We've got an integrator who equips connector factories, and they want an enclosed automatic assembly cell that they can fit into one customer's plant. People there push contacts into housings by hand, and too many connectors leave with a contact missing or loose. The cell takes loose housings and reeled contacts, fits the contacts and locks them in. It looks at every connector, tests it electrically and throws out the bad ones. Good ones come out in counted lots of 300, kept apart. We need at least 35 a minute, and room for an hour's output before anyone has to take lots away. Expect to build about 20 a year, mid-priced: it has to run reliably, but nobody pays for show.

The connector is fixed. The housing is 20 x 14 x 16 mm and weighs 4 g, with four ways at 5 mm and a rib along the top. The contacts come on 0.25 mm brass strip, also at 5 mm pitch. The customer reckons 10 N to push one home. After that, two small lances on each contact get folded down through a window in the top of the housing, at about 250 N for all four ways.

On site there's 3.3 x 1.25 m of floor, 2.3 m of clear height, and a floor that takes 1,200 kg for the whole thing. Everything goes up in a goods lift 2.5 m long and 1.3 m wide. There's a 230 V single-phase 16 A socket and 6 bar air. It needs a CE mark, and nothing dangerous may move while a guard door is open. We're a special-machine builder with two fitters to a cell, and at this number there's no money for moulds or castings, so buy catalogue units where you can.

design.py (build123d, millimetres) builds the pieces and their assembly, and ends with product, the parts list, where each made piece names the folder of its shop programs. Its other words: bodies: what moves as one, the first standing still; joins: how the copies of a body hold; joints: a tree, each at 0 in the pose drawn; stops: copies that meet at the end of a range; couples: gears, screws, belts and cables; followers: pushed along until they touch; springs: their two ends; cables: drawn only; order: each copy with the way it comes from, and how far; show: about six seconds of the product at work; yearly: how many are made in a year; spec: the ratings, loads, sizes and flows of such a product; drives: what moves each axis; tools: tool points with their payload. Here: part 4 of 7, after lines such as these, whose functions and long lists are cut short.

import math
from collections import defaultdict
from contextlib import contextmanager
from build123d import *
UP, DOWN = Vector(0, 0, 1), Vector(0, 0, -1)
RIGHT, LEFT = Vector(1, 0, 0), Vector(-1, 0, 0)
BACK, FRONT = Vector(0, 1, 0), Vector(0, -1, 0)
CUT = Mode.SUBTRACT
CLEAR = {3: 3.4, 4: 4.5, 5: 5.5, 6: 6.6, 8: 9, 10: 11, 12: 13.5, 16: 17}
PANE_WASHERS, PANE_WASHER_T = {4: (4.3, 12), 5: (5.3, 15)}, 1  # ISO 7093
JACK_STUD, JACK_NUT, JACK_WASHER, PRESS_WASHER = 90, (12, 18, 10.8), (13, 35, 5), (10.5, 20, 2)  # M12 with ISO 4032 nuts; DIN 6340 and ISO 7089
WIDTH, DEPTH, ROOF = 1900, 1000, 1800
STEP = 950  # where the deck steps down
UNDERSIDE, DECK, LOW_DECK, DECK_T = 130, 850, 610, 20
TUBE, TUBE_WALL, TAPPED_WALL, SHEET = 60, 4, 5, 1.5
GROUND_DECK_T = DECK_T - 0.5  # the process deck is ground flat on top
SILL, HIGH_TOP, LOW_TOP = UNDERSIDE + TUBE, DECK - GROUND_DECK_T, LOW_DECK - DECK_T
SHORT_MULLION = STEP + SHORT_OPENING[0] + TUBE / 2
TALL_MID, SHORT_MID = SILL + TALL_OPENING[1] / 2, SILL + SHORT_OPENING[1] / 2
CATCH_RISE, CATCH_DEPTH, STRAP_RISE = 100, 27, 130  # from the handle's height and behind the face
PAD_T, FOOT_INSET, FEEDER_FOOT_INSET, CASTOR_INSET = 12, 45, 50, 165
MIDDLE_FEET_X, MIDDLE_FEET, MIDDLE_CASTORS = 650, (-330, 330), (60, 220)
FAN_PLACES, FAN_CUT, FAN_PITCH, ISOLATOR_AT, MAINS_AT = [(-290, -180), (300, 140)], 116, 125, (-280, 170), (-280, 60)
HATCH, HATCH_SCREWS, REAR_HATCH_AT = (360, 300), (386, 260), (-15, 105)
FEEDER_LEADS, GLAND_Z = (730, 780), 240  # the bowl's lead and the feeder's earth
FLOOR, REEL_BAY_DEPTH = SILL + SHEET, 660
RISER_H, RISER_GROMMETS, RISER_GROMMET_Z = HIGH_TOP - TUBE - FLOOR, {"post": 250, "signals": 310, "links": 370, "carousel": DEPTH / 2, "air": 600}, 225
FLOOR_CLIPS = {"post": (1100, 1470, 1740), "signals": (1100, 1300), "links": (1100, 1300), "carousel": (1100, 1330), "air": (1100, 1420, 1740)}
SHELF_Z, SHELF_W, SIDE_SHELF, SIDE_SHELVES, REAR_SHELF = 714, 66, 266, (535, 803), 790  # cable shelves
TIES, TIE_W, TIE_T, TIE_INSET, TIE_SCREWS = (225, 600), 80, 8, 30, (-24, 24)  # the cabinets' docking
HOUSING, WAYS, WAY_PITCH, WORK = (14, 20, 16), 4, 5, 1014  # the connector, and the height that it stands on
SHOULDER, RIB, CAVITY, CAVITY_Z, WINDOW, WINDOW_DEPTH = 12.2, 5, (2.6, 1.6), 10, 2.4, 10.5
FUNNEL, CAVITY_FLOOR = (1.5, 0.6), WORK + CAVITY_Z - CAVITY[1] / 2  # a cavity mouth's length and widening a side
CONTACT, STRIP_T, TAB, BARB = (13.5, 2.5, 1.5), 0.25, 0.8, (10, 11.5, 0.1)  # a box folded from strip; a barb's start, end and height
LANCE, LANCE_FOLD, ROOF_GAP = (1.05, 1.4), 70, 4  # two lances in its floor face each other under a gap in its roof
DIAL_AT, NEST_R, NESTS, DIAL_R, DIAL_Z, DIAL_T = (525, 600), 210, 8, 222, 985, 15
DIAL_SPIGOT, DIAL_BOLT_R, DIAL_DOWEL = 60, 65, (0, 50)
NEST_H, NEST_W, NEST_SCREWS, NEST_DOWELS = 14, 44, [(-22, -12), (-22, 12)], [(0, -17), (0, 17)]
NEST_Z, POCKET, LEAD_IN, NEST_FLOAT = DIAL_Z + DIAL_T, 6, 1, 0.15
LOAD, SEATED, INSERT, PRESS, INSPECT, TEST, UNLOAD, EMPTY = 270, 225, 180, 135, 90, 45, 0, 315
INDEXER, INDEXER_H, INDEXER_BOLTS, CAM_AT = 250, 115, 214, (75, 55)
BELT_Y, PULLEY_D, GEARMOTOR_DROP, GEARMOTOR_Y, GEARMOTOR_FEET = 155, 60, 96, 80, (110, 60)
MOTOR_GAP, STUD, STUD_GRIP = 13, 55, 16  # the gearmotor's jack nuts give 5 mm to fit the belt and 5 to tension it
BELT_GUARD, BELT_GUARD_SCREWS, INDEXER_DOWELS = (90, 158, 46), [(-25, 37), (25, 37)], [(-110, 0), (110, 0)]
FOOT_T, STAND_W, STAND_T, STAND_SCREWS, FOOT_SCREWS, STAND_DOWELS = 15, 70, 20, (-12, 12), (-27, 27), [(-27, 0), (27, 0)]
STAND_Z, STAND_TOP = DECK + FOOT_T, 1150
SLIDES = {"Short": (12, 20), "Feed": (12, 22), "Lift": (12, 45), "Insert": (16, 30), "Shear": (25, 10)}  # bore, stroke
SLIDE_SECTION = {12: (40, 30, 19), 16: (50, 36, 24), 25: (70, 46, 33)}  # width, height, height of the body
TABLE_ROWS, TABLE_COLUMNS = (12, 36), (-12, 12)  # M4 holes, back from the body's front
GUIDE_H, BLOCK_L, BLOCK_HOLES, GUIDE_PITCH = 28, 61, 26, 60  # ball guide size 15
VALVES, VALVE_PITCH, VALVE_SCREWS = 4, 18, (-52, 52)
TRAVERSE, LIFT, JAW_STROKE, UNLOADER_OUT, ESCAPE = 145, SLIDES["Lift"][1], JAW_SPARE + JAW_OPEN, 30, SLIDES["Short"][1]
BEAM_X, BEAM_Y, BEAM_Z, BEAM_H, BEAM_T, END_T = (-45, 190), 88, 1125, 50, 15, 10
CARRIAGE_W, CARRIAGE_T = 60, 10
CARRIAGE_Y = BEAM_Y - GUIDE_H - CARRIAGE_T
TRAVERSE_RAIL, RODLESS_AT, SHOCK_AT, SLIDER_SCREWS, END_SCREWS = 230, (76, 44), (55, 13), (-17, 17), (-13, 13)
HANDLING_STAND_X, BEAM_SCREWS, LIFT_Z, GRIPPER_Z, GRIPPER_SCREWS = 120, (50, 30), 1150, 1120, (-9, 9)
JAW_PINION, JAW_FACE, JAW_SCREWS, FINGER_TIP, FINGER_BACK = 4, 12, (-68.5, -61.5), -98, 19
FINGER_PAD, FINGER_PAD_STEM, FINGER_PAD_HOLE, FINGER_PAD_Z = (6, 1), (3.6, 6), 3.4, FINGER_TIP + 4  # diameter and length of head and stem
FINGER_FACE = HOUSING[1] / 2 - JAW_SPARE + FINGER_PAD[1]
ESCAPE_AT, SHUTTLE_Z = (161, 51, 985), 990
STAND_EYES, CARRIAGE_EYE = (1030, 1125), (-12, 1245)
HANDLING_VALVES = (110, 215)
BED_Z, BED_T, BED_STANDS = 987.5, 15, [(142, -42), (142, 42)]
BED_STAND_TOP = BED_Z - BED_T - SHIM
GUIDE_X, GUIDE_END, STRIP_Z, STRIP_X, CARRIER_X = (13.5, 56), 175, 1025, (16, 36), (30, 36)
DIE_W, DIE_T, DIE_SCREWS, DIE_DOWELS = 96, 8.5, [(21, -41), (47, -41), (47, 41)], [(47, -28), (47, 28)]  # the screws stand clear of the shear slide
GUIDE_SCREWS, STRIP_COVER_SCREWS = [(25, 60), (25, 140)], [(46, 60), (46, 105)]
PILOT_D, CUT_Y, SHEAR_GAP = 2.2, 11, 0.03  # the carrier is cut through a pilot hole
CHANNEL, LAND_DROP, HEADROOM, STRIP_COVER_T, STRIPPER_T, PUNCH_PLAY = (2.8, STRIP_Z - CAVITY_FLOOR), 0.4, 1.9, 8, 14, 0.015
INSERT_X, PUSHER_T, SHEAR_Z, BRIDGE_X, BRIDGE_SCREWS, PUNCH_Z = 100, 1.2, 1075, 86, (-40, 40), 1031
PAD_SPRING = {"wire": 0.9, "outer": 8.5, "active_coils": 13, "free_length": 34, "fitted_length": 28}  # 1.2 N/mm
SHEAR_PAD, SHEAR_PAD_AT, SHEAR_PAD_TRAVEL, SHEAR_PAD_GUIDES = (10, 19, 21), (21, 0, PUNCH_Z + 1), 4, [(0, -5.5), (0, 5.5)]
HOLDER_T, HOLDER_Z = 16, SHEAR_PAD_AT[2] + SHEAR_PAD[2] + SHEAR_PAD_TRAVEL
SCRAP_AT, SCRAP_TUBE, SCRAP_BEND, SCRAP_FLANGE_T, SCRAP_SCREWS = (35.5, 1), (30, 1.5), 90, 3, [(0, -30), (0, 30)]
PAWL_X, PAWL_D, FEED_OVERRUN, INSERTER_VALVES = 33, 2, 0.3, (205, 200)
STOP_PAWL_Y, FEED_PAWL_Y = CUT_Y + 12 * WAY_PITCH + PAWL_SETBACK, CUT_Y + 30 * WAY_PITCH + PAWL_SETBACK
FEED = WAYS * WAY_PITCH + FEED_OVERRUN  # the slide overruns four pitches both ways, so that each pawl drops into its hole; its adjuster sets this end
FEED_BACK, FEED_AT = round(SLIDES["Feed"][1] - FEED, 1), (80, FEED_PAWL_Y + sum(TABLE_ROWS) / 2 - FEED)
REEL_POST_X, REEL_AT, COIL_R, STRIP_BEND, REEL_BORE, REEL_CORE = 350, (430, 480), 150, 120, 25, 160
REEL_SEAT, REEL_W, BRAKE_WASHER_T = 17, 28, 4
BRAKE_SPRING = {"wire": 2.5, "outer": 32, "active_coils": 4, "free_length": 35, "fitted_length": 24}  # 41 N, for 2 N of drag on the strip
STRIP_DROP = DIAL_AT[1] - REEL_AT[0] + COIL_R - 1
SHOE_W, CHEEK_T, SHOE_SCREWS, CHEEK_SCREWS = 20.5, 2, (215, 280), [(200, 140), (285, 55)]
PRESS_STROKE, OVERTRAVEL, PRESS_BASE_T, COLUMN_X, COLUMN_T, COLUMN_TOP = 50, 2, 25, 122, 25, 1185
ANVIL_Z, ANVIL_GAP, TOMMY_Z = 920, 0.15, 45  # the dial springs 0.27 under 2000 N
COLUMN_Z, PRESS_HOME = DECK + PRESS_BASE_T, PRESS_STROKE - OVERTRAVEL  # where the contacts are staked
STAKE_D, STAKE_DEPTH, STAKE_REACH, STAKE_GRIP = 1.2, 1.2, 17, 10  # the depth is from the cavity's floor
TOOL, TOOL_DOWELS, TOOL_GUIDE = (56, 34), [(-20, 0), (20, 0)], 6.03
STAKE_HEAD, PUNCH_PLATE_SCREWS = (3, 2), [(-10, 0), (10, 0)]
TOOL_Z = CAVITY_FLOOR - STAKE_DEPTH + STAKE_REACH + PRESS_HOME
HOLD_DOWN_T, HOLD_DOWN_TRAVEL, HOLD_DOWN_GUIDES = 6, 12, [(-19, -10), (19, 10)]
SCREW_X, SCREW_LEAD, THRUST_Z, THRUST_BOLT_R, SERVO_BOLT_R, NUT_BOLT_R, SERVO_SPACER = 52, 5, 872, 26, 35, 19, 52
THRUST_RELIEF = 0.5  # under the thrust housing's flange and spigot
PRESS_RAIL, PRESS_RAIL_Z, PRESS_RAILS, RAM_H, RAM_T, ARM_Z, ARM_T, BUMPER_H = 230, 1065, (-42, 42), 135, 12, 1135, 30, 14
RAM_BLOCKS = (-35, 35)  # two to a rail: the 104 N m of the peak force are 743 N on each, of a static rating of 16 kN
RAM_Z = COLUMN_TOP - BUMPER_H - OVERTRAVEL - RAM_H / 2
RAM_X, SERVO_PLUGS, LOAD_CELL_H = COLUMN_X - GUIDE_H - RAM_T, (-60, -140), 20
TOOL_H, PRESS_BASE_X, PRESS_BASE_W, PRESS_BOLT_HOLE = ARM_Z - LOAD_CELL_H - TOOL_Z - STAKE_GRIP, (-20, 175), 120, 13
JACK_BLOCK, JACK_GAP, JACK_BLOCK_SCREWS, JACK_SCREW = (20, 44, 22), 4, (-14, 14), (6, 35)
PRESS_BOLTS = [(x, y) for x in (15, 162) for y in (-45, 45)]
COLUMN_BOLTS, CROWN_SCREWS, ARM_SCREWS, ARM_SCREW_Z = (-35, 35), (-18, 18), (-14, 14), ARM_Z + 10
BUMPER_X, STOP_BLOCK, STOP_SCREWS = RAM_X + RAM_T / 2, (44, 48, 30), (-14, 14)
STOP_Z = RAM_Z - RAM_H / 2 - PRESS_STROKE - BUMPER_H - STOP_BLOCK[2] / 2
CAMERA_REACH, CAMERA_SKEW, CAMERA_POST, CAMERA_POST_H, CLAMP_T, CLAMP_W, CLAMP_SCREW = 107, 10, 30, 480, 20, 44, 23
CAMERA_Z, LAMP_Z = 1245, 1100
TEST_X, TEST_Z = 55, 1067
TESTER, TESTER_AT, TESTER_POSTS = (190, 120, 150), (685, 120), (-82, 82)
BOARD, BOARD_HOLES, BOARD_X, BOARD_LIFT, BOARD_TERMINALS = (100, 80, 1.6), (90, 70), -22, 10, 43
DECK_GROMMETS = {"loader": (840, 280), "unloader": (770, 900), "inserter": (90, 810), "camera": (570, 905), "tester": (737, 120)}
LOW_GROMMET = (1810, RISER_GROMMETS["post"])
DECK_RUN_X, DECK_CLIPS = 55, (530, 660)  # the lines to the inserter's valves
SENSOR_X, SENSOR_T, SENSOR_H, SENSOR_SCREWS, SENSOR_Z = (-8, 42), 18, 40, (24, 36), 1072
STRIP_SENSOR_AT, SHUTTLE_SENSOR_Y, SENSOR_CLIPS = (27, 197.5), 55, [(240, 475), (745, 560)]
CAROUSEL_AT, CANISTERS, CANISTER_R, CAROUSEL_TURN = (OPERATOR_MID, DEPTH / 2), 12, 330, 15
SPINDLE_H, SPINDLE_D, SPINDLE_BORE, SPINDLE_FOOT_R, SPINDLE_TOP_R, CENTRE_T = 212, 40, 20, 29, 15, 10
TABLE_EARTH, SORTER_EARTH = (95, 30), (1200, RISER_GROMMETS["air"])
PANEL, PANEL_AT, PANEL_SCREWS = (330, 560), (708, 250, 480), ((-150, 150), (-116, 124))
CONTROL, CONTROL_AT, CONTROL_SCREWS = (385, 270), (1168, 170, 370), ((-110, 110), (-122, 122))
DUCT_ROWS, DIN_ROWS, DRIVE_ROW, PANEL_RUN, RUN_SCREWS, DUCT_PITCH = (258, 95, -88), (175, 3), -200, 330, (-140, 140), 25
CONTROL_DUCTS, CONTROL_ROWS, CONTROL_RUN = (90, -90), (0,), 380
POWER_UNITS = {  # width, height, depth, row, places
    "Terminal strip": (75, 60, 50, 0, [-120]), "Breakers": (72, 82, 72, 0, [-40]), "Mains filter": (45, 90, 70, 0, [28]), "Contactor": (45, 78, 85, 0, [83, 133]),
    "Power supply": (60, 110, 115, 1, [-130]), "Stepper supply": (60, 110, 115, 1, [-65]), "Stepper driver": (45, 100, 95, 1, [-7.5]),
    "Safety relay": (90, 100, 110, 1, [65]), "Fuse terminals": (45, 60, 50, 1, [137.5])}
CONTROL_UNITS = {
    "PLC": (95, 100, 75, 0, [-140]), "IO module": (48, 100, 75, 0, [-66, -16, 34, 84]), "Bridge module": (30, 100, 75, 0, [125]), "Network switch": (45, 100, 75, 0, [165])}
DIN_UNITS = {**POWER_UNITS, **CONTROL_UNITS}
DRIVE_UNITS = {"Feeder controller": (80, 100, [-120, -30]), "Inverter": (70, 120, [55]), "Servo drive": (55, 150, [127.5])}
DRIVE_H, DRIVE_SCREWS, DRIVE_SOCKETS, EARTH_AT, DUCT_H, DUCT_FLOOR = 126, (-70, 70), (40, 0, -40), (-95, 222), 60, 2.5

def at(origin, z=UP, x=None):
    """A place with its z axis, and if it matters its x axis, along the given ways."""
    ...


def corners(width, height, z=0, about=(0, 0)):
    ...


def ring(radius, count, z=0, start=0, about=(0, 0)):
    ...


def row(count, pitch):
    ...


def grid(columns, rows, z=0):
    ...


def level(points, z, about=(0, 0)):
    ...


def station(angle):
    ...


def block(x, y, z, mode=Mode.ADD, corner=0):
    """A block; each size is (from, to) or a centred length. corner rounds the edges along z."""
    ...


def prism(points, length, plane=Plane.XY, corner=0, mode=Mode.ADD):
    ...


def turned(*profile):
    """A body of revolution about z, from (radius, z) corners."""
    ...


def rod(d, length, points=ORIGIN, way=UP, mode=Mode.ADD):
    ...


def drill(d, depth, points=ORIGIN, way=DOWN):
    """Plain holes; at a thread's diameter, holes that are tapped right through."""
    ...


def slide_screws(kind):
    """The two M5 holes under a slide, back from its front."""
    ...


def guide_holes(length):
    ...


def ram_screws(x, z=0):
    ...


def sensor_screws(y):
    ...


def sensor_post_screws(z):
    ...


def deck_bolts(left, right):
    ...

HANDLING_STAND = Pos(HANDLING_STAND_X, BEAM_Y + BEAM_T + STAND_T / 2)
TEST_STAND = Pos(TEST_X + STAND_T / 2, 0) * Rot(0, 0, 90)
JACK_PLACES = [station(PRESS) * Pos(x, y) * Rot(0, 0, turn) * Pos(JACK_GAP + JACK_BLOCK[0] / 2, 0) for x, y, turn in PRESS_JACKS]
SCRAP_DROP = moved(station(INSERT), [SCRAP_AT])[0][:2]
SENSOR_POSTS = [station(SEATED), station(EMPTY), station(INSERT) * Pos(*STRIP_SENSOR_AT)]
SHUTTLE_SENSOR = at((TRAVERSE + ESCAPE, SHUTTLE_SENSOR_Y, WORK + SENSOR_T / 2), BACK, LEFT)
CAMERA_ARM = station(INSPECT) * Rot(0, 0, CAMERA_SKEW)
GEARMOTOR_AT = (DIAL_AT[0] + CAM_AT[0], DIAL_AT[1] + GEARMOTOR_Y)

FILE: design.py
def make_wiring_duct(length):
    with BuildPart() as part:
        block(length, 40, (0, DUCT_H))
        block(length, 37, (DUCT_FLOOR, DUCT_H), CUT)
        with Locations(*[(x, 0, DUCT_H / 2 + 10) for x in row(length // DUCT_PITCH - 1, DUCT_PITCH)]):
            Box(10, 40, DUCT_H, mode=CUT)
        drill(CLEAR[4], DUCT_FLOOR, [(x, 0, 0) for x in RUN_SCREWS], UP)
    return part.part


def make_din_unit(name):
    """A case with two rows of keyed plug terminals, and a foot that clips round the rail."""
    with BuildPart() as part:
        width, height, depth, *_ = DIN_UNITS[name]
        block(width, height, (3, 0.7 * depth - 6))
        block(width, 0.55 * height, (3, depth))
        block(width, 35, (6.5, 7.5), CUT)
        block(width, 30, (0, 6.5), CUT)
        with Locations(*[(x, y, 0.7 * depth - 3) for x in row(width // 15, 15) for y in row(2, 0.78 * height)]):
            Box(13, 10, 6)
    return part.part


def make_drive_unit(name):
    with BuildPart() as part:
        width, depth, _ = DRIVE_UNITS[name]
        block(width, DRIVE_H + 26, (0, 3))
        block(width, DRIVE_H, (0, depth))
        for y in DRIVE_SOCKETS:
            block(24, (y - 10, y + 10), (depth, depth + 8))
        drill(CLEAR[4], 3, [(0, y, 3) for y in DRIVE_SCREWS])
    return part.part


# ---------------------------------------------------------------- What the machine works on, and what stands on its lid

def make_connector():
    """The polarising rib along its top tells up from down; end for end it is the same."""
    with BuildPart() as part:
        block(HOUSING[0], HOUSING[1], (0, SHOULDER), corner=2)
        block(RIB, HOUSING[1], (0, HOUSING[2]))
        face, (length, flare) = HOUSING[0] / 2, FUNNEL
        for y in row(WAYS, WAY_PITCH):
            for x, more in ((-face, flare), (length - face, 0), (face - length, 0), (face, flare)):
                with BuildSketch(Plane.YZ.offset(x)):
                    with Locations((y, CAVITY_Z)):
                        Rectangle(CAVITY[0] + 2 * more, CAVITY[1] + 2 * more)
            loft(ruled=True, mode=CUT)
            block(WINDOW, (y - WINDOW / 2, y + WINDOW / 2), (HOUSING[2] - WINDOW_DEPTH, HOUSING[2]), CUT)  # for punch and probe, ending in the lances' pocket
    return part.part


def make_contact(fold=0):
    """From its nose along x. The barbs hold it in its cavity with 10 N until the press folds the lances, which then stand 1 mm deep in the pocket."""
    with BuildPart() as part:
        (length, width, height), (start, end, barb), middle = CONTACT, BARB, HOUSING[0] / 2
        side = [(0, width / 2), (start, width / 2), (end, width / 2 + barb), (end, width / 2), (length, width / 2)]
        prism([(x, -y) for x, y in side] + side[::-1], height)
        block((0, length), width - 2 * STRIP_T, (STRIP_T, height - STRIP_T), CUT)
        block((middle - ROOF_GAP / 2, middle + ROOF_GAP / 2), width - 2 * STRIP_T, (STRIP_T, height), CUT)
        block((middle - WINDOW / 2, middle + WINDOW / 2), LANCE[1] + 2 * STRIP_T, (0, STRIP_T), CUT)
        with Locations(*[Pos(middle, 0) * Rot(0, 0, turn) * Pos(-WINDOW / 2, 0) for turn in (0, 180)]):
            with Locations(Rot(0, fold, 0)):
                Box(*LANCE, STRIP_T, align=(Align.MIN, Align.CENTER, Align.MIN))
            Box(STRIP_T, LANCE[1], STRIP_T, align=(Align.MIN, Align.CENTER, Align.MIN))
    return part.part


def make_contact_reel():
    with BuildPart() as part:
        rod(REEL_CORE, 22, [(0, 0, -11)])
        rod(2 * COIL_R + 100, 3, [(0, 0, -14), (0, 0, 11)])
        drill(REEL_BORE + 0.4, 28, [(0, 0, 14)])
    return part.part


def make_contact_strip():
    """From the die back along the guide, and down through the deck to its coil on the reel."""
    contact = make_contact()
    with BuildPart() as part:
        reel = (DIAL_AT[1] - REEL_AT[0], REEL_AT[1] - STRIP_Z)
        drop, places = STRIP_DROP, [(WAYS + 1) * WAY_PITCH / 2 + k * WAY_PITCH for k in range(33)]
        with BuildSketch(Plane.YZ.offset(STRIP_X[0])):
            with BuildLine():
                FilletPolyline((CUT_Y, STRIP_T / 2), (drop, STRIP_T / 2), (drop, reel[1]), radius=STRIP_BEND)
            trace(line_width=STRIP_T)
            with Locations(reel):
                Circle(COIL_R)
                Circle(REEL_CORE / 2, mode=CUT)
        extrude(amount=STRIP_X[1] - STRIP_X[0], dir=RIGHT)
        block((0, CARRIER_X[0]), (0, GUIDE_END), 2, CUT)
        with Locations(*[(STRIP_X[0], y, 0) for y in places]):
            add(contact)
            with Locations((CONTACT[0], 0)):
                Box(CARRIER_X[0] - STRIP_X[0] - CONTACT[0], TAB, STRIP_T, align=(Align.MIN, Align.CENTER, Align.MIN))
        drill(PILOT_D, 2, [(PAWL_X, CUT_Y + k * WAY_PITCH, 1) for k in range(len(places))])
    return part.part


def make_glass(d, height, wall=3):
    with BuildPart() as part:
        rod(d, height)
        drill(d - 2 * wall, height - 5, [(0, 0, height)])
    return part.part


def make_liquid():
    with BuildPart() as part:
        rod(99, 95)
    return part.part


def make_still_stand():
    with BuildPart() as part:
        rod(130, 60)
        rod(158, 4)
        with BuildLine(Plane.XZ):
            Line((-37, 60), (-37, 443))
            ThreePointArc((-37, 443), (0, 480), (37, 443))
            Line((37, 443), (37, 340))
        with BuildSketch(Plane.XY.offset(60)):
            with Locations((-37, 0)):
                Circle(16)
        sweep()
    return part.part


def make_still_jar():
    with BuildPart() as part:
        turned((79, 0), (82, 0), (82, 140), (59, 146), (59, 360), (70, 362), (70, 392), (56, 392), (56, 143), (79, 137))
        rod(14, 60, [(60, 0, 370)], RIGHT)
    return part.part


def make_still_clamp():
    with BuildPart() as part:
        rod(150, 16)
        rod(14, 60, [(-66, 0, 8)], LEFT)
        rod(30, 30, [(-86, 0, 8)], LEFT)
        with Locations((-133, 0, 8)):
            Sphere(30)
        drill(118, 16, way=UP)
    return part.part


# ---------------------------------------------------------------- Layout: each copy's place, body and step of assembly

PLACES, BODIES = defaultdict(list), {"frame": []}
ORDER, JOINS, JOINTS, STOPS, COUPLES, FOLLOWERS, SPRINGS, DRIVES, TOOLS, CABLES = [], [], [], [], [], [], [], [], [], []
here = {"place": Location(), "body": "frame", "steps": ORDER}


@contextmanager
def within(place=Location(), body=None):
    before = dict(here)
    here.update(place=here["place"] * place, body=body or here["body"])
    yield
    here.update(before)


@contextmanager
def group(come=UP, travel=100):
    """What is put inside is built aside, and then comes in as one."""
    outer, here["steps"] = here["steps"], []
    yield
    steps, here["steps"] = here["steps"], outer
    name = next(s["put"][0] for s in steps if "put" in s).lstrip("@").lower() + " group"
    outer.append({"group": name, "steps": steps})
    step(["@" + name], come, travel)


def spot(point):
    return [round(v, 3) + 0 for v in (here["place"] * Pos(*point)).position]


def heading(way):
    return [round(v, 6) + 0 for v in (here["place"] * Pos(*way)).position - here["place"].position]


def wall(origin, out):
    """As seen from outside: x right, y up, z toward the viewer."""
    return at(origin, out, UP.cross(out))


def copy(piece, place=Location(), body=None):
    PLACES[piece].append(here["place"] * place)
    name = f"{piece}-{len(PLACES[piece])}"
    BODIES.setdefault(body or here["body"], []).append(name)
    return name


def step(names, come=UP, travel=40):
    """come is the way that the copies come from, or a list of moves from their place outward."""
    way = {"path": [heading(move) for move in come]} if isinstance(come, list) else {"from": heading(come), "travel": travel}
    here["steps"].append({"put": names, **way})
    return names


def join(names, others, how):
    as_list = lambda v: [v] if isinstance(v, str) else v
    JOINS.extend([a, b, how] for a in as_list(names) for b in as_list(others))


def put_all(piece, places, come=UP, travel=40, body=None, **joined):
    names = step([copy(piece, place, body) for place in places], come, travel)
    for how, others in joined.items():
        join(names, others, how)
    return names


def put(piece, place=Location(), come=UP, travel=40, body=None, **joined):
    return put_all(piece, [place], come, travel, body, **joined)[0]


def threaded_in(piece, place):
    name = copy(piece, place, "frame")
    here["steps"].append({"put": [name], "in_place": "threaded"})
    return name


def screws(size, points, out=UP, kind="Cap", clear=2):
    """The heads bear at the points, and stand out along out."""
    return put_all(f"{kind} screw {size}", [at(p, out) for p in points], out, int(size.split("x")[1]) + clear)


def pane_screws(size, points, out=UP, kind="Button"):
    """On polycarbonate: large washers, 1 N m at most and no threadlocker, so that the sheet bears under 13 MPa."""
    put_all(f"Pane washer {size.split('x')[0]}", [at(p, out) for p in points], out, 10)
    screws(size, [Vector(p) + out * PANE_WASHER_T for p in points], out, kind)


def dowels(size, points, into):
    """They stand on the points."""
    put_all(f"Dowel {size}", [Pos(*p) for p in points], press=into)


def diamond_pin(d, pair, into, out=UP, come=None):
    """Stands at the second of two locating places, with its lands across the line between them; its head points along out."""
    first, second = map(Vector, pair)
    put(f"Diamond pin {d}", at(second, out, second - first), come or out, press=into)


def clips(points, out, along, on):
    put_all("Cable clip", [at(p, out, along) for p in points], out, 10, glue=on)


def joint(name, kind, moves, point, axis, span=None, stop=None, **more):
    JOINTS.append({"name": name, "type": kind, "on": here["body"], "moves": moves, "at": spot(point), "axis": heading(axis), **({"range": list(span)} if span else {}), **more})
    if stop:
        STOPS.extend({"joint": name, "at": end, "between": list(pair)} for end, pair in zip(span, stop))


def drive(name, by, rated, peak, speed, **more):
    DRIVES.append({"joint": name, "by": list(by), "rated": rated, "peak": peak, "speed": speed, **more})


def sprung_plate(piece, place, guides, travel, head_on, ends_on, lands_on):
    """Hangs on two shoulder screws, each inside a spring; the guides are on the plate's top."""
    name, seats = piece.lower(), [Pos(*p) for p in guides]
    for spring, foot in zip(put_all("Pad spring", seats, DOWN), guides):
        SPRINGS.append({"copy": spring, "from": [name, spot(foot)], "to": [here["body"], spot(Vector(foot) + UP * PAD_SPRING["fitted_length"])]})
    plate = put(piece, place, DOWN, body=name)
    heads = put_all("Shoulder screw", seats, travel=50, body=name)
    joint(name, "slide", name, Vector(guides[0]) + UP * 30, UP, (0, travel), [(heads[0], head_on), (plate, ends_on)])
    FOLLOWERS.append({"joint": name, "between": [plate, *lands_on], "toward": -1})


def feet(piece, points, castors, pad_z=UNDERSIDE - PAD_T):
    put_all(piece, [Pos(*p) for p in points], DOWN, 20)
    for x, y, turn in castors:
        place = Pos(x, y, pad_z) * Rot(0, 0, turn)
        step([copy("Castor fork", place), copy("Castor wheel", place)], DOWN, 12)


def weld_hatch_nuts(panel):
    put_all("Weld nut M5", [at(p, DOWN) for p in corners(*HATCH_SCREWS, -SHEET)], DOWN, 150, weld=panel)


def shut_hatch():
    put("Hatch")
    screws("M5x8", corners(*HATCH_SCREWS, SHEET), kind="Button")


EARTHS = {}  # where each earth wire enters its lug


def earth_point(name, place, welded_to=None):
    """A lug of its own on a serrated washer; painted steel gets a bare boss for it, and aluminium a masked spot."""
    with within(place):
        if welded_to:
            put("Earth boss", weld=welded_to)
        with within(Pos(0, 0, 8 if welded_to else 0)):
            put("Serrated washer")
            put("Earth lug", Pos(0, 0, 1))
            screws("M4x8", [(0, 0, 2)], kind="Button", clear=30)
            EARTHS[name] = here["place"] * Pos(0, 16, 3.5)


def weld_base():
    half, sides = TUBE / 2, []
    for y, side in ((half, "Front"), (DEPTH - half, "Rear")):
        sill = put("Sill tube", at((TUBE, y, SILL - half), RIGHT))
        tall = put(f"{side} tall leg", Pos(half, y, UNDERSIDE), weld=sill)
        short = put(f"{side} short leg", Pos(WIDTH - half, y, UNDERSIDE), weld=sill)
        post = put(f"{side} step post", Pos(STEP - half, y, SILL), weld=sill)
        high = put("High tube", at((TUBE, y, HIGH_TOP - half), RIGHT), weld=[tall, post])
        low = put("Low tube", at((STEP, y, LOW_TOP - half), RIGHT), weld=[short, post])
        sides.append(dict(sill=sill, tall=tall, short=short, post=post, high=high, low=low))
    front, rear = sides
    put("Tall mullion", Pos(STEP / 2, half, SILL), FRONT, 70, weld=[front["sill"], front["high"]])
    put("Short mullion", Pos(SHORT_MULLION, half, SILL), FRONT, 70, weld=[front["sill"], front["low"]])
    cross = lambda x, top, ends, piece="Cross tube": put(piece, at((x, TUBE, top - half), BACK, LEFT), weld=[s[ends] for s in sides])
    joists = [cross(half, SILL, "tall"), cross(REEL_POST_X, SILL, "sill"), cross(MIDDLE_FEET_X, SILL, "sill", "Foot tube"),
              cross(STEP - half, SILL, "sill"), cross(WIDTH - half, SILL, "short")]
    put("Base floor", Pos(0, 0, SILL), weld=[joists[0], joists[-1]])
    riser = put("Riser panel", wall((STEP, DEPTH / 2, FLOOR + RISER_H / 2), RIGHT), RIGHT, weld=[s["post"] for s in sides])
    put_all("Side shelf", [Pos(STEP - SHEET, y, SHELF_Z) * Rot(0, 0, -90) for y in SIDE_SHELVES], LEFT, weld=riser)
    put("Reel bay wall", Pos(0, 0, FLOOR), weld=["Base floor-1", "Tall mullion-1"])
    left, right = cross(half, HIGH_TOP, "tall"), cross(WIDTH - half, LOW_TOP, "short")
    upper, lower = cross(STEP - half, HIGH_TOP, "post"), cross(STEP + half, LOW_TOP, "low")
    reel_post = put("Reel post", Pos(REEL_POST_X, REEL_AT[0], SILL), weld=joists[1])
    put("High tube", at((TUBE, REEL_AT[0], HIGH_TOP - half), RIGHT), weld=[left, upper, reel_post])
    put_all("Panel bracket", [Pos(0, 0, PANEL_AT[2] + z) for z in PANEL_SCREWS[1]], [BACK * 70, LEFT * 40, UP * 500], weld=["Tall mullion-1", front["post"]])
    put_all("Control bracket", [Pos(CONTROL_AT[0] + x, 0) for x in CONTROL_SCREWS[0]], weld=["Base floor-1", front["low"]])
    for bolts, top, rail, ends in ((deck_bolts(0, STEP), HIGH_TOP, "high", (left, upper)), (deck_bolts(STEP, WIDTH), LOW_TOP, "low", (lower, right))):
        for k, (x, y, _) in enumerate(bolts):
            put("Deck pad", Pos(x, y, top), weld=[sides[k % 2][rail], ends[k // 2]])
    for side, y in zip(sides, (FOOT_INSET, DEPTH - FOOT_INSET)):
        put("Foot pad", Pos(0, y, UNDERSIDE), DOWN, weld=side["sill"])
        put("Foot pad", Pos(WIDTH, y, UNDERSIDE) * Rot(0, 0, 180), DOWN, weld=side["sill"])
    put("Middle pad", Pos(MIDDLE_FEET_X, DEPTH / 2, UNDERSIDE), DOWN, weld=joists[2])
    put_all("Dock pad", [Pos(0, y, UNDERSIDE) * Rot(0, 0, 180) for y in TIES], DOWN, weld=joists[0])
    put("Left panel", LEFT_PANEL, LEFT, weld=[s["tall"] for s in sides])
    put("Right panel", wall((WIDTH, DEPTH / 2, SHORT_MID), RIGHT), RIGHT, weld=[s["short"] for s in sides])
    put("High rear panel", REAR_PANEL, BACK, weld=[rear["tall"], rear["post"]])
    put("Low rear panel", LOW_REAR_PANEL, BACK, weld=[rear["short"], rear["post"]])
    with within(REAR_PANEL * Pos(*REAR_HATCH_AT)):
        weld_hatch_nuts("High rear panel-1")
    put("Rear shelf", Pos(STEP / 2, DEPTH - TUBE, SHELF_Z), [FRONT * 90, UP * 200], weld=rear["high"])
    earth_point("frame", at((STEP - TUBE, half + 10, TALL_MID - 180), LEFT, UP), front["post"])
    for door, x, out, post in (("reel door", TUBE, RIGHT, "tall"), ("panel door", STEP - TUBE, LEFT, "post")):
        earth_point(f"{door} post", at((x, half + 10, TALL_MID + out.X * STRAP_RISE), out, FRONT), front[post])
    for piece, y in (("Damped foot", FOOT_INSET), ("Levelling foot", DEPTH - FOOT_INSET)):
        feet(piece, [(FOOT_INSET, y), (WIDTH - FOOT_INSET, y)], [(CASTOR_INSET, y, 90), (WIDTH - CASTOR_INSET, y, 90)])
    with within(Pos(MIDDLE_FEET_X, DEPTH / 2)):
        feet("Levelling foot", [(0, y) for y in MIDDLE_FEET], [(0, y, 90) for y in MIDDLE_CASTORS])


def panel_unit(piece, place, thickness):
    """A switch or gland with an M22 neck, and its ring nut."""
    put(piece, Pos(*place), UP, 50)
    put("Ring nut M22", at((*place[:2], -thickness), DOWN), DOWN, 150)


def fit_rails(rail, duct, rail_rows, duct_rows, units):
    rails = put_all(rail, [Pos(0, y) for y in rail_rows])
    put_all(duct, [Pos(0, y) for y in duct_rows])
    screws("M4x6", grid(RUN_SCREWS, rail_rows, 1) + grid(RUN_SCREWS, duct_rows, DUCT_FLOOR), kind="Button")
    for name, (*_, k, places) in units.items():
        put_all(name, [Pos(x, rail_rows[k]) for x in places], RIGHT, 400, clamp=rails[k])


def hang_panels():
    """Each is wired on the bench, and goes straight in through its door's opening."""
    with within(PANEL_FACE):
        with group(UP, PANEL_AT[1]):
            put("Electrical panel")
            earth_point("panel", Pos(*EARTH_AT) * Rot(0, 0, 90))
            fit_rails("DIN rail", "Wiring duct", DIN_ROWS, DUCT_ROWS, POWER_UNITS)
            for name, (*_, places) in DRIVE_UNITS.items():
                put_all(name, [Pos(x, DRIVE_ROW) for x in places])
                screws("M4x8", [(x, DRIVE_ROW + y, 3) for x in places for y in DRIVE_SCREWS], kind="Button")
        screws("M5x12", grid(*PANEL_SCREWS), clear=PANEL_AT[1])
    with within(CONTROL_FACE):
        with group(UP, CONTROL_AT[1]):
            put("Control panel")
            fit_rails("Control rail", "Control duct", CONTROL_ROWS, CONTROL_DUCTS, CONTROL_UNITS)
        screws("M5x12", grid(*CONTROL_SCREWS), clear=CONTROL_AT[1])

def fit_electrics():
    with within(REAR_PANEL):
        put_all("Filter fan", [Pos(*p) for p in FAN_PLACES], travel=45)
        screws("M4x10", [p for fan in FAN_PLACES for p in corners(FAN_PITCH, FAN_PITCH, -SHEET, fan)], DOWN, "Button", 150)
        panel_unit("Isolator", ISOLATOR_AT, SHEET)
        panel_unit("Mains gland", MAINS_AT, SHEET)
    with within(LEFT_PANEL):
        for y in FEEDER_LEADS:
            panel_unit("Mains gland", (DEPTH / 2 - y, GLAND_Z - TALL_MID), SHEET)
    put_all("Grommet", [at((STEP, y, RISER_GROMMET_Z), RIGHT) for y in RISER_GROMMETS.values()], RIGHT, press="Riser panel-1")
    runs = [(sum(FEEDER_LEADS) / 2, (200, 500, 800)), *[(RISER_GROMMETS[bundle], places) for bundle, places in FLOOR_CLIPS.items()]]
    clips([(x, y, FLOOR) for y, places in runs for x in places], UP, RIGHT, "Base floor-1")
    put("Grommet", LOW_REAR_PANEL, BACK, press="Low rear panel-1")
    with within(at((REEL_POST_X - TUBE / 2, *REEL_AT), LEFT)):
        spindle = put("Reel spindle")
        put("Cap screw M10x25", at((0, 0, -TAPPED_WALL), DOWN), [DOWN * 85, RIGHT * 150])
        put("Contact reel", Pos(0, 0, REEL_SEAT + REEL_W / 2), travel=80)
        with within(Pos(0, 0, REEL_SEAT + REEL_W)):
            put("Brake washer", travel=50)
            put("Brake spring", Pos(0, 0, BRAKE_WASHER_T), travel=50)
            put("Reel collar", Pos(0, 0, BRAKE_WASHER_T + BRAKE_SPRING["fitted_length"]), clamp=spindle)


def lay_decks():
    """What is screwed on from below goes onto each deck before it is lowered."""
    with group():
        put("Grommet", Pos(*LOW_GROMMET, LOW_DECK), press=put("Sorter deck", Pos(STEP, 0, LOW_DECK)))
        earth_point("sorter deck", at((*SORTER_EARTH, LOW_TOP), DOWN, BACK))
        put("Spindle", Pos(*CAROUSEL_AT, LOW_DECK))
        screws("M6x30", ring(SPINDLE_FOOT_R, 4, LOW_TOP, about=CAROUSEL_AT), DOWN)
    screws("M10x35", level(deck_bolts(STEP, WIDTH), LOW_DECK))
    with group(UP, 200):
        deck = put("Process deck", Pos(0, 0, DECK))
        earth_point("deck", at((STEP - 170, DEPTH / 2, HIGH_TOP), DOWN, BACK), deck)
        put_all("Grommet", [Pos(*p, DECK) for p in DECK_GROMMETS.values()], press=deck)
        clips([(DECK_RUN_X, y, DECK) for y in DECK_CLIPS], UP, BACK, deck)
        for place, along in zip(level(SENSOR_CLIPS, DECK), (RIGHT, BACK)):
            clips([place], UP, along, deck)
        fit_indexer()
        with within(station(INSERT) * Pos(sum(STRIP_X) / 2, 0, DECK)):
            with group():
                put("Strip shoe")
                for out in (LEFT, RIGHT):
                    put("Shoe cheek", Pos(out * (SHOE_W + CHEEK_T) / 2), out)
                    screws("M4x10", [(out.X * (SHOE_W / 2 + CHEEK_T), y, z) for y, z in CHEEK_SCREWS], out, "Button")
            screws("M6x30", [(0, y, -GROUND_DECK_T) for y in SHOE_SCREWS], DOWN)
        with within(Pos(*SCRAP_DROP, HIGH_TOP)):
            with group(DOWN, 160):
                put("Scrap flange", travel=160, weld=put("Scrap tube"))
            screws("M5x16", level(SCRAP_SCREWS, -SCRAP_FLANGE_T), DOWN)
        with within(CAMERA_ARM):
            put("Camera post", Pos(CAMERA_REACH, 0, DECK))
            screws("M10x35", [(CAMERA_REACH, 0, HIGH_TOP)], DOWN)
    screws("M10x35", level(deck_bolts(0, STEP), DECK))


def erect_stand(piece, place):
    with within(place * Pos(0, 0, DECK)):
        with group():
            foot = put("Station foot")
            dowels("6x32", level(STAND_DOWELS[:1], -8), foot)
            for z, out in ((0, DOWN), (FOOT_T, UP)):  # one for the deck, and one for the stand
                diamond_pin(6, level(STAND_DOWELS, z), foot, out)
            put(piece, Pos(0, 0, FOOT_T))
            screws("M8x20", [(x, 0, 8.5) for x in STAND_SCREWS], DOWN)
        screws("M8x30", [(0, y, FOOT_T) for y in FOOT_SCREWS])


def air_slide(name, kind, place, plate, screw, speed, out=0, **more):
    """A slide table, screwed on from behind a plate. It is rated at 0.45 MPa and peaks at the regulator's 0.5; those drawn out work by pulling."""
    bore, stroke = SLIDES[kind]
    with within(place):
        pair = step([copy(f"{kind} slide"), copy(f"{kind} slide table", Pos(out, 0), name)], UP, 10)
        screws(screw, [(-x, 0, -plate) for x in slide_screws(kind)], DOWN)
        joint(name, "slide", name, (0, 0, SLIDE_SECTION[bore][2]), RIGHT, (-out, round(stroke - out, 1)), (pair, pair), **more)
    area = math.pi * bore ** 2 / 2 * (0.75 if out else 1)
    drive(name, pair, round(0.45 * area), round(0.5 * area), speed)


def valve_terminal(place):
    with within(Pos(*place, DECK)):
        put("Valve terminal")
        screws("M5x20", [(x, 0, 10) for x in VALVE_SCREWS])


def fit_indexer():
    cam, output = (GEARMOTOR_AT[0], DIAL_AT[1], DECK + CAM_AT[1]), (*GEARMOTOR_AT, HIGH_TOP - MOTOR_GAP - GEARMOTOR_DROP)
    with within(Pos(*DIAL_AT, DECK)):
        dowels("6x20", level(INDEXER_DOWELS[:1], -10), "Process deck-1")
        diamond_pin(6, level(INDEXER_DOWELS, 0), "Process deck-1")
        step([copy("Indexer"), copy("Indexer flange", body="dial"), copy("Indexer shaft", at((CAM_AT[0], 0, CAM_AT[1]), BACK), "cam")])
        screws("M10x35", corners(INDEXER_BOLTS, INDEXER_BOLTS, 20))
    studs = lambda z: [at(p, DOWN) for p in corners(*GEARMOTOR_FEET, HIGH_TOP + z, GEARMOTOR_AT)]
    put_all("Motor stud", studs(STUD_GRIP), DOWN)
    for z in (0, 4 - MOTOR_GAP):  # one locks the stud, and one jacks the motor down against the belt
        put_all("Lock nut M8", studs(z), DOWN, 45)
    motor = step([copy("Gearmotor", Pos(*output)), copy("Gearmotor shaft", at(output, BACK), "gearmotor")], DOWN)
    put_all("Nut M8", studs(-MOTOR_GAP - 12), DOWN)
    belt_y = DIAL_AT[1] + BELT_Y
    limiter = put("Limiter pulley", at((cam[0], belt_y, cam[2]), BACK), BACK, 45, "cam", clamp="Indexer shaft-1")
    pulley = put("Motor pulley", at((cam[0], belt_y, output[2]), BACK), BACK, 30, "gearmotor", clamp=motor[1])
    belt = threaded_in("Dial belt", at((cam[0], belt_y, cam[2]), BACK, DOWN))
    with within(Pos(cam[0], belt_y, HIGH_TOP)):
        put("Belt guard", come=BACK, travel=60)
        screws("M5x10", level(BELT_GUARD_SCREWS, -SHEET), DOWN, "Button")
    joint("dial", "hinge", "dial", (*DIAL_AT, DIAL_Z), DOWN, after={"loader lift": -LIFT})
    joint("cam", "hinge", "cam", cam, BACK)
    joint("gearmotor", "hinge", "gearmotor", output, BACK)
    # The cam moves the dial in one half of its turn and locks it in the other; this is its mean ratio
    COUPLES.append({"follows": "cam", "drive": "dial", "ratio": NESTS, "between": ["Indexer shaft-1", "Indexer flange-1"], "unit": True})
    COUPLES.append({"follows": "gearmotor", "drive": "cam", "between": [pulley, limiter], "belt": belt})
    drive("dial", motor, 130, 200, 120, brake=True)  # 60 N m and 270 degrees a second at the cam, 2.27:1 at its steepest


def build_press():
    nests = [f"Nest-{angle * NESTS // 360 + 1}" for angle in (PRESS, INSERT, SEATED)]  # the one under the press, and the next two
    with within(station(PRESS)):
        with group(UP, 260):
            put("Press base", Pos(0, 0, DECK))
            put("Press column", Pos(COLUMN_X, 0, COLUMN_Z))
            screws("M10x35", [(COLUMN_X + COLUMN_T / 2, y, DECK + 10.5) for y in COLUMN_BOLTS], DOWN)
            for y in PRESS_RAILS:
                step([copy("Press rail", at((COLUMN_X, y, PRESS_RAIL_Z), LEFT, UP))], LEFT)
                screws("M4x20", [(COLUMN_X - 10.5, y, PRESS_RAIL_Z + z) for z in guide_holes(PRESS_RAIL)], LEFT)
            for z in RAM_BLOCKS:
                put_all("Guide block", [at((COLUMN_X, y, RAM_Z + z), LEFT, UP) for y in PRESS_RAILS], UP, 160, "press")
            with within(Pos(SCREW_X, 0)):
                inner = []
                with group():
                    housing = put("Thrust housing", Pos(0, 0, THRUST_Z + THRUST_RELIEF))
                    for z in (THRUST_Z + 8, THRUST_Z):
                        pair = step([copy("Thrust outer ring", Pos(0, 0, z)), copy("Thrust inner ring", Pos(0, 0, z), "press screw")], DOWN)
                        join(pair[0], housing, "press")
                        inner.append(pair[1])
                screws("M5x20", ring(THRUST_BOLT_R, 4, THRUST_Z + 11), clear=30)
            put("Stop block", Pos(COLUMN_X, 0, STOP_Z), LEFT)
            screws("M8x50", [(COLUMN_X - STOP_BLOCK[0] + 8.5, y, STOP_Z) for y in STOP_SCREWS], LEFT)
            lower = put("Bumper", Pos(BUMPER_X, 0, STOP_Z + STOP_BLOCK[2] / 2))
            put("Jack stud", Pos(0, 0, DECK + 2))
            for z in (COLUMN_Z, ANVIL_Z - JACK_NUT[2]):  # one locks the stud, and one the anvil
                put("Nut M12", Pos(0, 0, z), travel=70)
            put("Anvil", Pos(0, 0, ANVIL_Z))
            with within(body="press"):
                with group(LEFT):
                    ram = put("Ram plate", Pos(RAM_X, 0, RAM_Z))
                    put("Press arm", Pos(0, 0, ARM_Z), LEFT)
                    screws("M8x20", [(RAM_X + RAM_T, y, ARM_SCREW_Z) for y in ARM_SCREWS], RIGHT)
                    with group(DOWN), within(Pos(0, 0, TOOL_Z)):
                        plate = put("Punch plate")
                        put_all("Staking punch", [Pos(0, y) for y in row(WAYS, WAY_PITCH)], press=plate)
                        tool = put("Press tool", Pos(0, 0, STAKE_GRIP))
                        dowels("6x60", level(TOOL_DOWELS, 0), tool)
                        screws("M4x16", level(PUNCH_PLATE_SCREWS, 4.5), DOWN)
                        sprung_plate("Hold down", Pos(0, 0, -HOLD_DOWN_TRAVEL), level(HOLD_DOWN_GUIDES, -HOLD_DOWN_TRAVEL), HOLD_DOWN_TRAVEL, tool, plate, nests)
                        put("Load cell", Pos(0, 0, STAKE_GRIP + TOOL_H))
                    screws("M8x40", [(0, 0, ARM_Z + ARM_T)])
                screws("M4x12", ram_screws(RAM_X + 4.5, RAM_Z), LEFT)
            with within(Pos(SCREW_X, 0)):
                screw, nut = step([copy("Ball screw", Pos(0, 0, THRUST_Z), "press screw"), copy("Ball nut", Pos(0, 0, ARM_Z + ARM_T), "press")], UP, 360)
                join(inner, screw, "press")
                with within(body="press"):
                    screws("M5x16", ring(NUT_BOLT_R, 4, ARM_Z + ARM_T + 10, 45))
                put("Bearing nut", Pos(0, 0, THRUST_Z), DOWN, body="press screw")
                with group():
                    crown = put("Press crown", Pos(0, 0, COLUMN_TOP))
                    upper = put("Bumper", at((BUMPER_X - SCREW_X, 0, COLUMN_TOP), DOWN), DOWN)
                screws("M8x20", [(COLUMN_X + COLUMN_T / 2 - SCREW_X, y, COLUMN_TOP + 6.5) for y in CROWN_SCREWS])
                pair = step([copy("Crown outer ring", Pos(0, 0, COLUMN_TOP + 3)), copy("Crown inner ring", Pos(0, 0, COLUMN_TOP + 3), "press screw")])
                join(pair[0], crown, "press")
                join(pair[1], screw, "press")
                coupling = put("Coupling", Pos(0, 0, THRUST_Z - 59), DOWN, body="press screw", clamp=screw)
                flange = Pos(0, 0, DECK - SERVO_SPACER)
                put("Servo spacer", flange, DOWN, 60)
                servo = step([copy("Servo", flange), copy("Servo rotor", flange, "press screw")], DOWN)
                join(coupling, servo[1], "clamp")
                screws("M5x80", ring(SERVO_BOLT_R, 4, DECK - SERVO_SPACER - 8, 45), DOWN)
        put_all("Washer M10", [Pos(*p) for p in level(PRESS_BOLTS, COLUMN_Z)])
        screws("M10x45", level(PRESS_BOLTS, COLUMN_Z + PRESS_WASHER[2]))
        joint("press", "slide", "press", (COLUMN_X - 10, 0, RAM_Z), DOWN, (-OVERTRAVEL, PRESS_STROKE), [(ram, upper), (ram, lower)])
        joint("press screw", "hinge", "press screw", (SCREW_X, 0, THRUST_Z), UP)
    for place in JACK_PLACES:
        with within(place * Pos(0, 0, DECK)):
            put("Jack block")
            screws("M5x35", [(0, y, JACK_BLOCK[2]) for y in JACK_BLOCK_SCREWS])
            with group(RIGHT, 30):
                put("Jack screw", at((JACK_SCREW[1] - JACK_GAP - JACK_BLOCK[0] / 2, 0, PRESS_BASE_T / 2), RIGHT))
                put("Lock nut M6", at((JACK_BLOCK[0] / 2, 0, PRESS_BASE_T / 2), RIGHT), LEFT)
    COUPLES.append({"follows": "press screw", "drive": "press", "ratio": 360 / SCREW_LEAD, "between": [screw, nut], "unit": True})
    drive("press", servo, 1400, 2000, 250, brake=True)  # 1.27 N m at 3000 rpm; the drive limits the peak


def fit_dial():
    with within(body="dial"):
        with group([UP * 8, FRONT * 500]):
            dial = put("Dial", Pos(*DIAL_AT, DIAL_Z))
            for angle in range(0, 360, 360 // NESTS):
                with within(station(angle) * Pos(0, 0, NEST_Z)):
                    dowels("4x16", level(NEST_DOWELS[:1], -8), dial)
                    diamond_pin(4, level(NEST_DOWELS, 0), dial)
                    nest = put("Nest")
                    screws("M5x25", level(NEST_SCREWS, NEST_H + POCKET - 5.5))
                    if angle <= LOAD:
                        put("Connector", Pos(0, 0, NEST_H), rests=nest)
        with within(Pos(*DIAL_AT, NEST_Z)):
            diamond_pin(8, level([(0, 0), DIAL_DOWEL], -DIAL_T), dial, DOWN, come=UP)  # driven down through the dial, head first
            screws("M8x30", ring(DIAL_BOLT_R, 6))


def build_inserter():
    with within(station(INSERT)):
        for place in BED_STANDS:
            erect_stand("Bed stand", Pos(*place))
        valve_terminal(INSERTER_VALVES)
        under = BED_Z - BED_T
        dowels("6x20", level(BED_STANDS[:1], BED_STAND_TOP - 10, STAND_DOWELS[1]), "Bed stand-1")
        put_all("Bed shim", [Pos(x + s, y, BED_STAND_TOP) * Rot(0, 0, 180 * (y > 0)) for x, y in BED_STANDS for s in STAND_SCREWS])
        with group():
            bed = put("Inserter bed", Pos(0, 0, BED_Z))
            dowels("4x16", level(DIE_DOWELS[:1], BED_Z - 8), bed)
            diamond_pin(4, level(DIE_DOWELS, BED_Z), bed)
            put("Strip guide", Pos(0, 0, BED_Z))
            screws("M6x25", level(GUIDE_SCREWS, under), DOWN)
            put("Strip cover", Pos(0, 0, STRIP_Z + HEADROOM))
            screws("M4x16", level(STRIP_COVER_SCREWS, STRIP_Z + HEADROOM + STRIP_COVER_T))
            put("Pawl", Pos(PAWL_X, STOP_PAWL_Y, STRIP_Z + STRIP_T))
            put("Lock nut M6", Pos(PAWL_X, STOP_PAWL_Y, STRIP_Z + HEADROOM + STRIP_COVER_T))
            air_slide("strip feed", "Feed", FEED_SLIDE, BED_T, "M5x25", 150, out=FEED)
            with within(Pos(FEED_AT[0], FEED_PAWL_Y, BED_Z + SLIDE_SECTION[12][1]), "strip feed"):
                put("Pawl arm")
                screws("M4x25", [(x, y, 17) for x in TABLE_COLUMNS for y in row(2, TABLE_ROWS[1] - TABLE_ROWS[0])])
            put("Pawl", Pos(PAWL_X, FEED_PAWL_Y, STRIP_Z + STRIP_T), body="strip feed")
            put("Lock nut M6", Pos(PAWL_X, FEED_PAWL_Y, BED_Z + SLIDE_SECTION[12][1] + 17), body="strip feed")
            air_slide("inserter", "Insert", INSERT_SLIDE, BED_T, "M5x25", 200)
            put("Shear bridge", Pos(BRIDGE_X, 0, BED_Z), travel=60)
            screws("M8x30", [(BRIDGE_X + STAND_T / 2, y, under) for y in BRIDGE_SCREWS], DOWN)  # drawn tight once the punch is on the slide
            air_slide("shear", "Shear", SHEAR_SLIDE, STAND_T, "M5x30", 100)
            with group([UP * 21, LEFT * 70]):  # die, stripper and punch go in and come out as one, under the slide; the punch stays in its guide
                dowels("4x30", level(DIE_DOWELS, STRIP_Z - DIE_T - 10), put("Shear die", Pos(0, 0, STRIP_Z)))
                put("Stripper", Pos(0, 0, STRIP_Z))
                put("Shear punch", Pos(CARRIER_X[0], 0, PUNCH_Z), body="shear")
            screws("M5x35", level(DIE_SCREWS, STRIP_Z + STRIPPER_T), clear=150)
            with within(body="shear"):
                screws("M4x20", [(CARRIER_X[0], y, SHEAR_Z + TABLE_ROWS[1]) for y in TABLE_COLUMNS], LEFT)
                with group([UP * 8, LEFT * 40]):
                    holder = put("Pad holder", Pos(*SHEAR_PAD_AT[:2], HOLDER_Z))
                    guides = level(SHEAR_PAD_GUIDES, HOLDER_Z - SHEAR_PAD_TRAVEL, SHEAR_PAD_AT)
                    sprung_plate("Shear pad", Pos(*SHEAR_PAD_AT), guides, SHEAR_PAD_TRAVEL, holder, holder, ["Shear die-1"])
                screws("M4x35", [(CARRIER_X[0] - HOLDER_T, y, SHEAR_Z + TABLE_ROWS[0]) for y in TABLE_COLUMNS], LEFT)
            with within(Pos(INSERT_X, 0, BED_Z + SLIDE_SECTION[16][1]), "inserter"):
                put("Pusher", come=RIGHT, travel=80)
                screws("M4x10", [(x, y, PUSHER_T) for x in TABLE_ROWS for y in TABLE_COLUMNS])
        screws("M8x30", [(x + s, y, BED_Z) for x, y in BED_STANDS for s in STAND_SCREWS])
        join(threaded_in("Contact strip", Pos(0, 0, STRIP_Z)), "Contact reel-1", "linked")


def build_checks():
    for place in SENSOR_POSTS:
        with within(place):
            put("Sensor post", Pos(0, 0, DECK))
            screws("M5x25", sensor_post_screws(STAND_Z))
            with within(Pos(0, 0, SENSOR_Z)):
                put("Part sensor", come=FRONT)
                screws("M4x30", sensor_screws(-SENSOR_T / 2), FRONT)
    with within(CAMERA_ARM):
        for piece, z in (("Ring light", LAMP_Z), ("Camera", CAMERA_Z)):
            with group(UP, 260):
                arm = put("Clamp arm", Pos(0, 0, z), clamp="Camera post-1")
                join(arm, put(piece, Pos(0, 0, z), DOWN), "clamp")
                screws("M5x35", [(x, -CLAMP_W / 2, z + CLAMP_T / 2) for x in (-CLAMP_SCREW, CAMERA_REACH + CLAMP_SCREW)], FRONT)
    with within(station(TEST)):
        erect_stand("Test stand", TEST_STAND)
        air_slide("test head", "Short", TEST_SLIDE, STAND_T, "M5x30", 150)
        with within(Pos(0, 0, TEST_Z + TABLE_ROWS[0]), "test head"):
            with group(LEFT, 40):
                holder = put("Probe block")
                put_all("Probe", [Pos(0, y) for y in row(WAYS, WAY_PITCH)], DOWN, 26, press=holder)
            screws("M4x40", [(-7, y, 0) for y in TABLE_COLUMNS], LEFT)
    with within(Pos(*TESTER_AT, DECK)):
        with within(Pos(BOARD_X, 0)):
            put_all("Board spacer", [Pos(*p) for p in corners(*BOARD_HOLES)])
            put("Test board", Pos(0, 0, BOARD_LIFT))
            screws("M3x8", corners(*BOARD_HOLES, BOARD_LIFT + BOARD[2]))
        put_all("Tester spacer", [Pos(x, 0) for x in TESTER_POSTS])
        with group(UP, 160):
            first = put("Tester wall")
            second = put("Tester wall", Rot(0, 0, 180), travel=160, weld=first)
            put("Tester lid", Pos(0, 0, TESTER[2] - SHEET), weld=[first, second])
        screws("M5x8", [(x, 0, TESTER[2]) for x in TESTER_POSTS], kind="Button")


def build_handling_unit(name, out, opened):
    """Traverse, lift and gripper; the carriage stands out from the nest by out."""
    traverse, lift, idler, *jaws = [f"{name} {part}" for part in ("traverse", "lift", "jaw pinion", "jaw", "second jaw")]
    erect_stand("Handling stand", HANDLING_STAND)
    valve_terminal(HANDLING_VALVES)
    with group(UP, 60):
        with within(Pos(0, 0, BEAM_Z)):
            put("Traverse beam", Pos(0, BEAM_Y))
            put("Traverse rail", at((TRAVERSE / 2, BEAM_Y, 0), FRONT), FRONT)
            screws("M4x20", [(TRAVERSE / 2 + x, BEAM_Y - 10.5, 0) for x in guide_holes(TRAVERSE_RAIL)], FRONT)
            put("Guide block", at((out, BEAM_Y, 0), FRONT), LEFT, 110, traverse)
            cylinder = step([copy("Rodless cylinder", Pos(0, *RODLESS_AT)), copy("Rodless slider", Pos(out, *RODLESS_AT), traverse)])
            shocks = []
            for x, way, tip in zip(BEAM_X, (LEFT, RIGHT), (-CARRIAGE_W / 2, TRAVERSE + CARRIAGE_W / 2)):
                face = x + way.X * END_T
                put("Beam end", Pos(min(x, face), 0), way)
                screws("M5x20", [(face, BEAM_Y + BEAM_T / 2, z) for z in END_SCREWS], way)
                shocks.append(put("Shock absorber", at((tip, *SHOCK_AT), way), way))
                put_all("Lock nut M10", [at((face, *p), way) for p in (RODLESS_AT, SHOCK_AT)], way, 65)
        with within(Pos(out, 0), traverse):
            with within(Pos(0, CARRIAGE_Y, BEAM_Z)):
                carriage = put("Carriage", come=FRONT)
                screws("M4x10", [(x, 4.5, z) for x, z, _ in corners(BLOCK_HOLES, BLOCK_HOLES)] + [(x, 4.5, RODLESS_AT[1]) for x in SLIDER_SCREWS], FRONT)
            air_slide(lift, "Lift", LIFT_SLIDE, CARRIAGE_T, "M5x20", 400, out=LIFT)
            put("Cable eye", at((CARRIAGE_EYE[0], CARRIAGE_Y + CARRIAGE_T, CARRIAGE_EYE[1]), BACK, UP), BACK)
            with within(Pos(0, 0, GRIPPER_Z), lift):
                sides = [Rot(0, 0, turn) * Pos(0, opened) for turn in (0, 180)]
                with group(FRONT):
                    gripper, pinion, *pair = step([copy("Gripper"), copy("Gripper pinion", body=idler), *map(copy, ("Gripper rear jaw", "Gripper front jaw"), sides, jaws)])
                    for side, jaw in zip(sides, jaws):
                        with within(side, jaw):
                            with group(BACK, 40):
                                put("Finger pad", at((0, FINGER_FACE, FINGER_PAD_Z), FRONT), FRONT, 10, press=put("Finger"))
                            screws("M3x12", [(0, FINGER_BACK, z) for z in JAW_SCREWS], BACK)
                    put("Gripper mount")
                    screws("M4x35", [(0, y, 25.5) for y in GRIPPER_SCREWS])
                screws("M4x40", [(x, -10.5, LIFT_Z - LIFT + TABLE_ROWS[1] - GRIPPER_Z) for x in TABLE_COLUMNS], FRONT)
                for jaw, part, way in zip(jaws, pair, (BACK, FRONT)):
                    joint(jaw, "slide", jaw, (0, 0, -53), way, (-opened, JAW_STROKE - opened), [(part, gripper)] * 2, after={lift: -LIFT})
                joint(idler, "hinge", idler, (0, 0, -48), UP)
                TOOLS.append({"on": gripper, "at": spot((0, 0, FINGER_TIP)), "payload_kg": 1})  # the slides' rating; the fingers are for a 4 g housing
    screws("M6x35", [(HANDLING_STAND_X + x, BEAM_Y + BEAM_T + STAND_T, BEAM_Z + z) for x, z, _ in corners(*BEAM_SCREWS)], BACK)
    put_all("Cable eye", [at((HANDLING_STAND_X, BEAM_Y + BEAM_T + STAND_T, z), BACK, UP) for z in STAND_EYES], BACK)
    joint(traverse, "slide", traverse, (out, BEAM_Y - 10, BEAM_Z), RIGHT, (-out, TRAVERSE - out), [(carriage, s) for s in shocks], after={lift: -LIFT})
    per_degree = math.radians(JAW_PINION / 2)
    COUPLES.append({"follows": idler, "drive": jaws[0], "ratio": 1 / per_degree, "between": [pinion, pair[0]], "unit": True})
    COUPLES.append({"follows": jaws[1], "drive": idler, "ratio": per_degree, "between": [pair[1], pinion], "unit": True})
    drive(traverse, cylinder, 90, 100, 600)
    drive(jaws[0], (gripper, pair[0]), 30, 34, 60)


def build_escapement():
    with group(FRONT):
        put("Escapement spacer", Pos(*ESCAPE_AT))
        with within(SHUTTLE_SENSOR):
            put("Part sensor", come=BACK)
            screws("M4x30", sensor_screws(SENSOR_T / 2), BACK)
    air_slide("escapement", "Short", ESCAPE_SLIDE, BEAM_Y + BEAM_T + STAND_T - ESCAPE_AT[1], "M5x80", 135)
    with within(body="escapement"):
        put("Shuttle", Pos(TRAVERSE, 0, SHUTTLE_Z), FRONT)
        screws("M4x35", [(ESCAPE_AT[0] - x, -6, ESCAPE_AT[2] + TABLE_COLUMNS[1]) for x in TABLE_ROWS], FRONT)
        put("Connector", Pos(TRAVERSE, 0, WORK), rests="Shuttle-1")
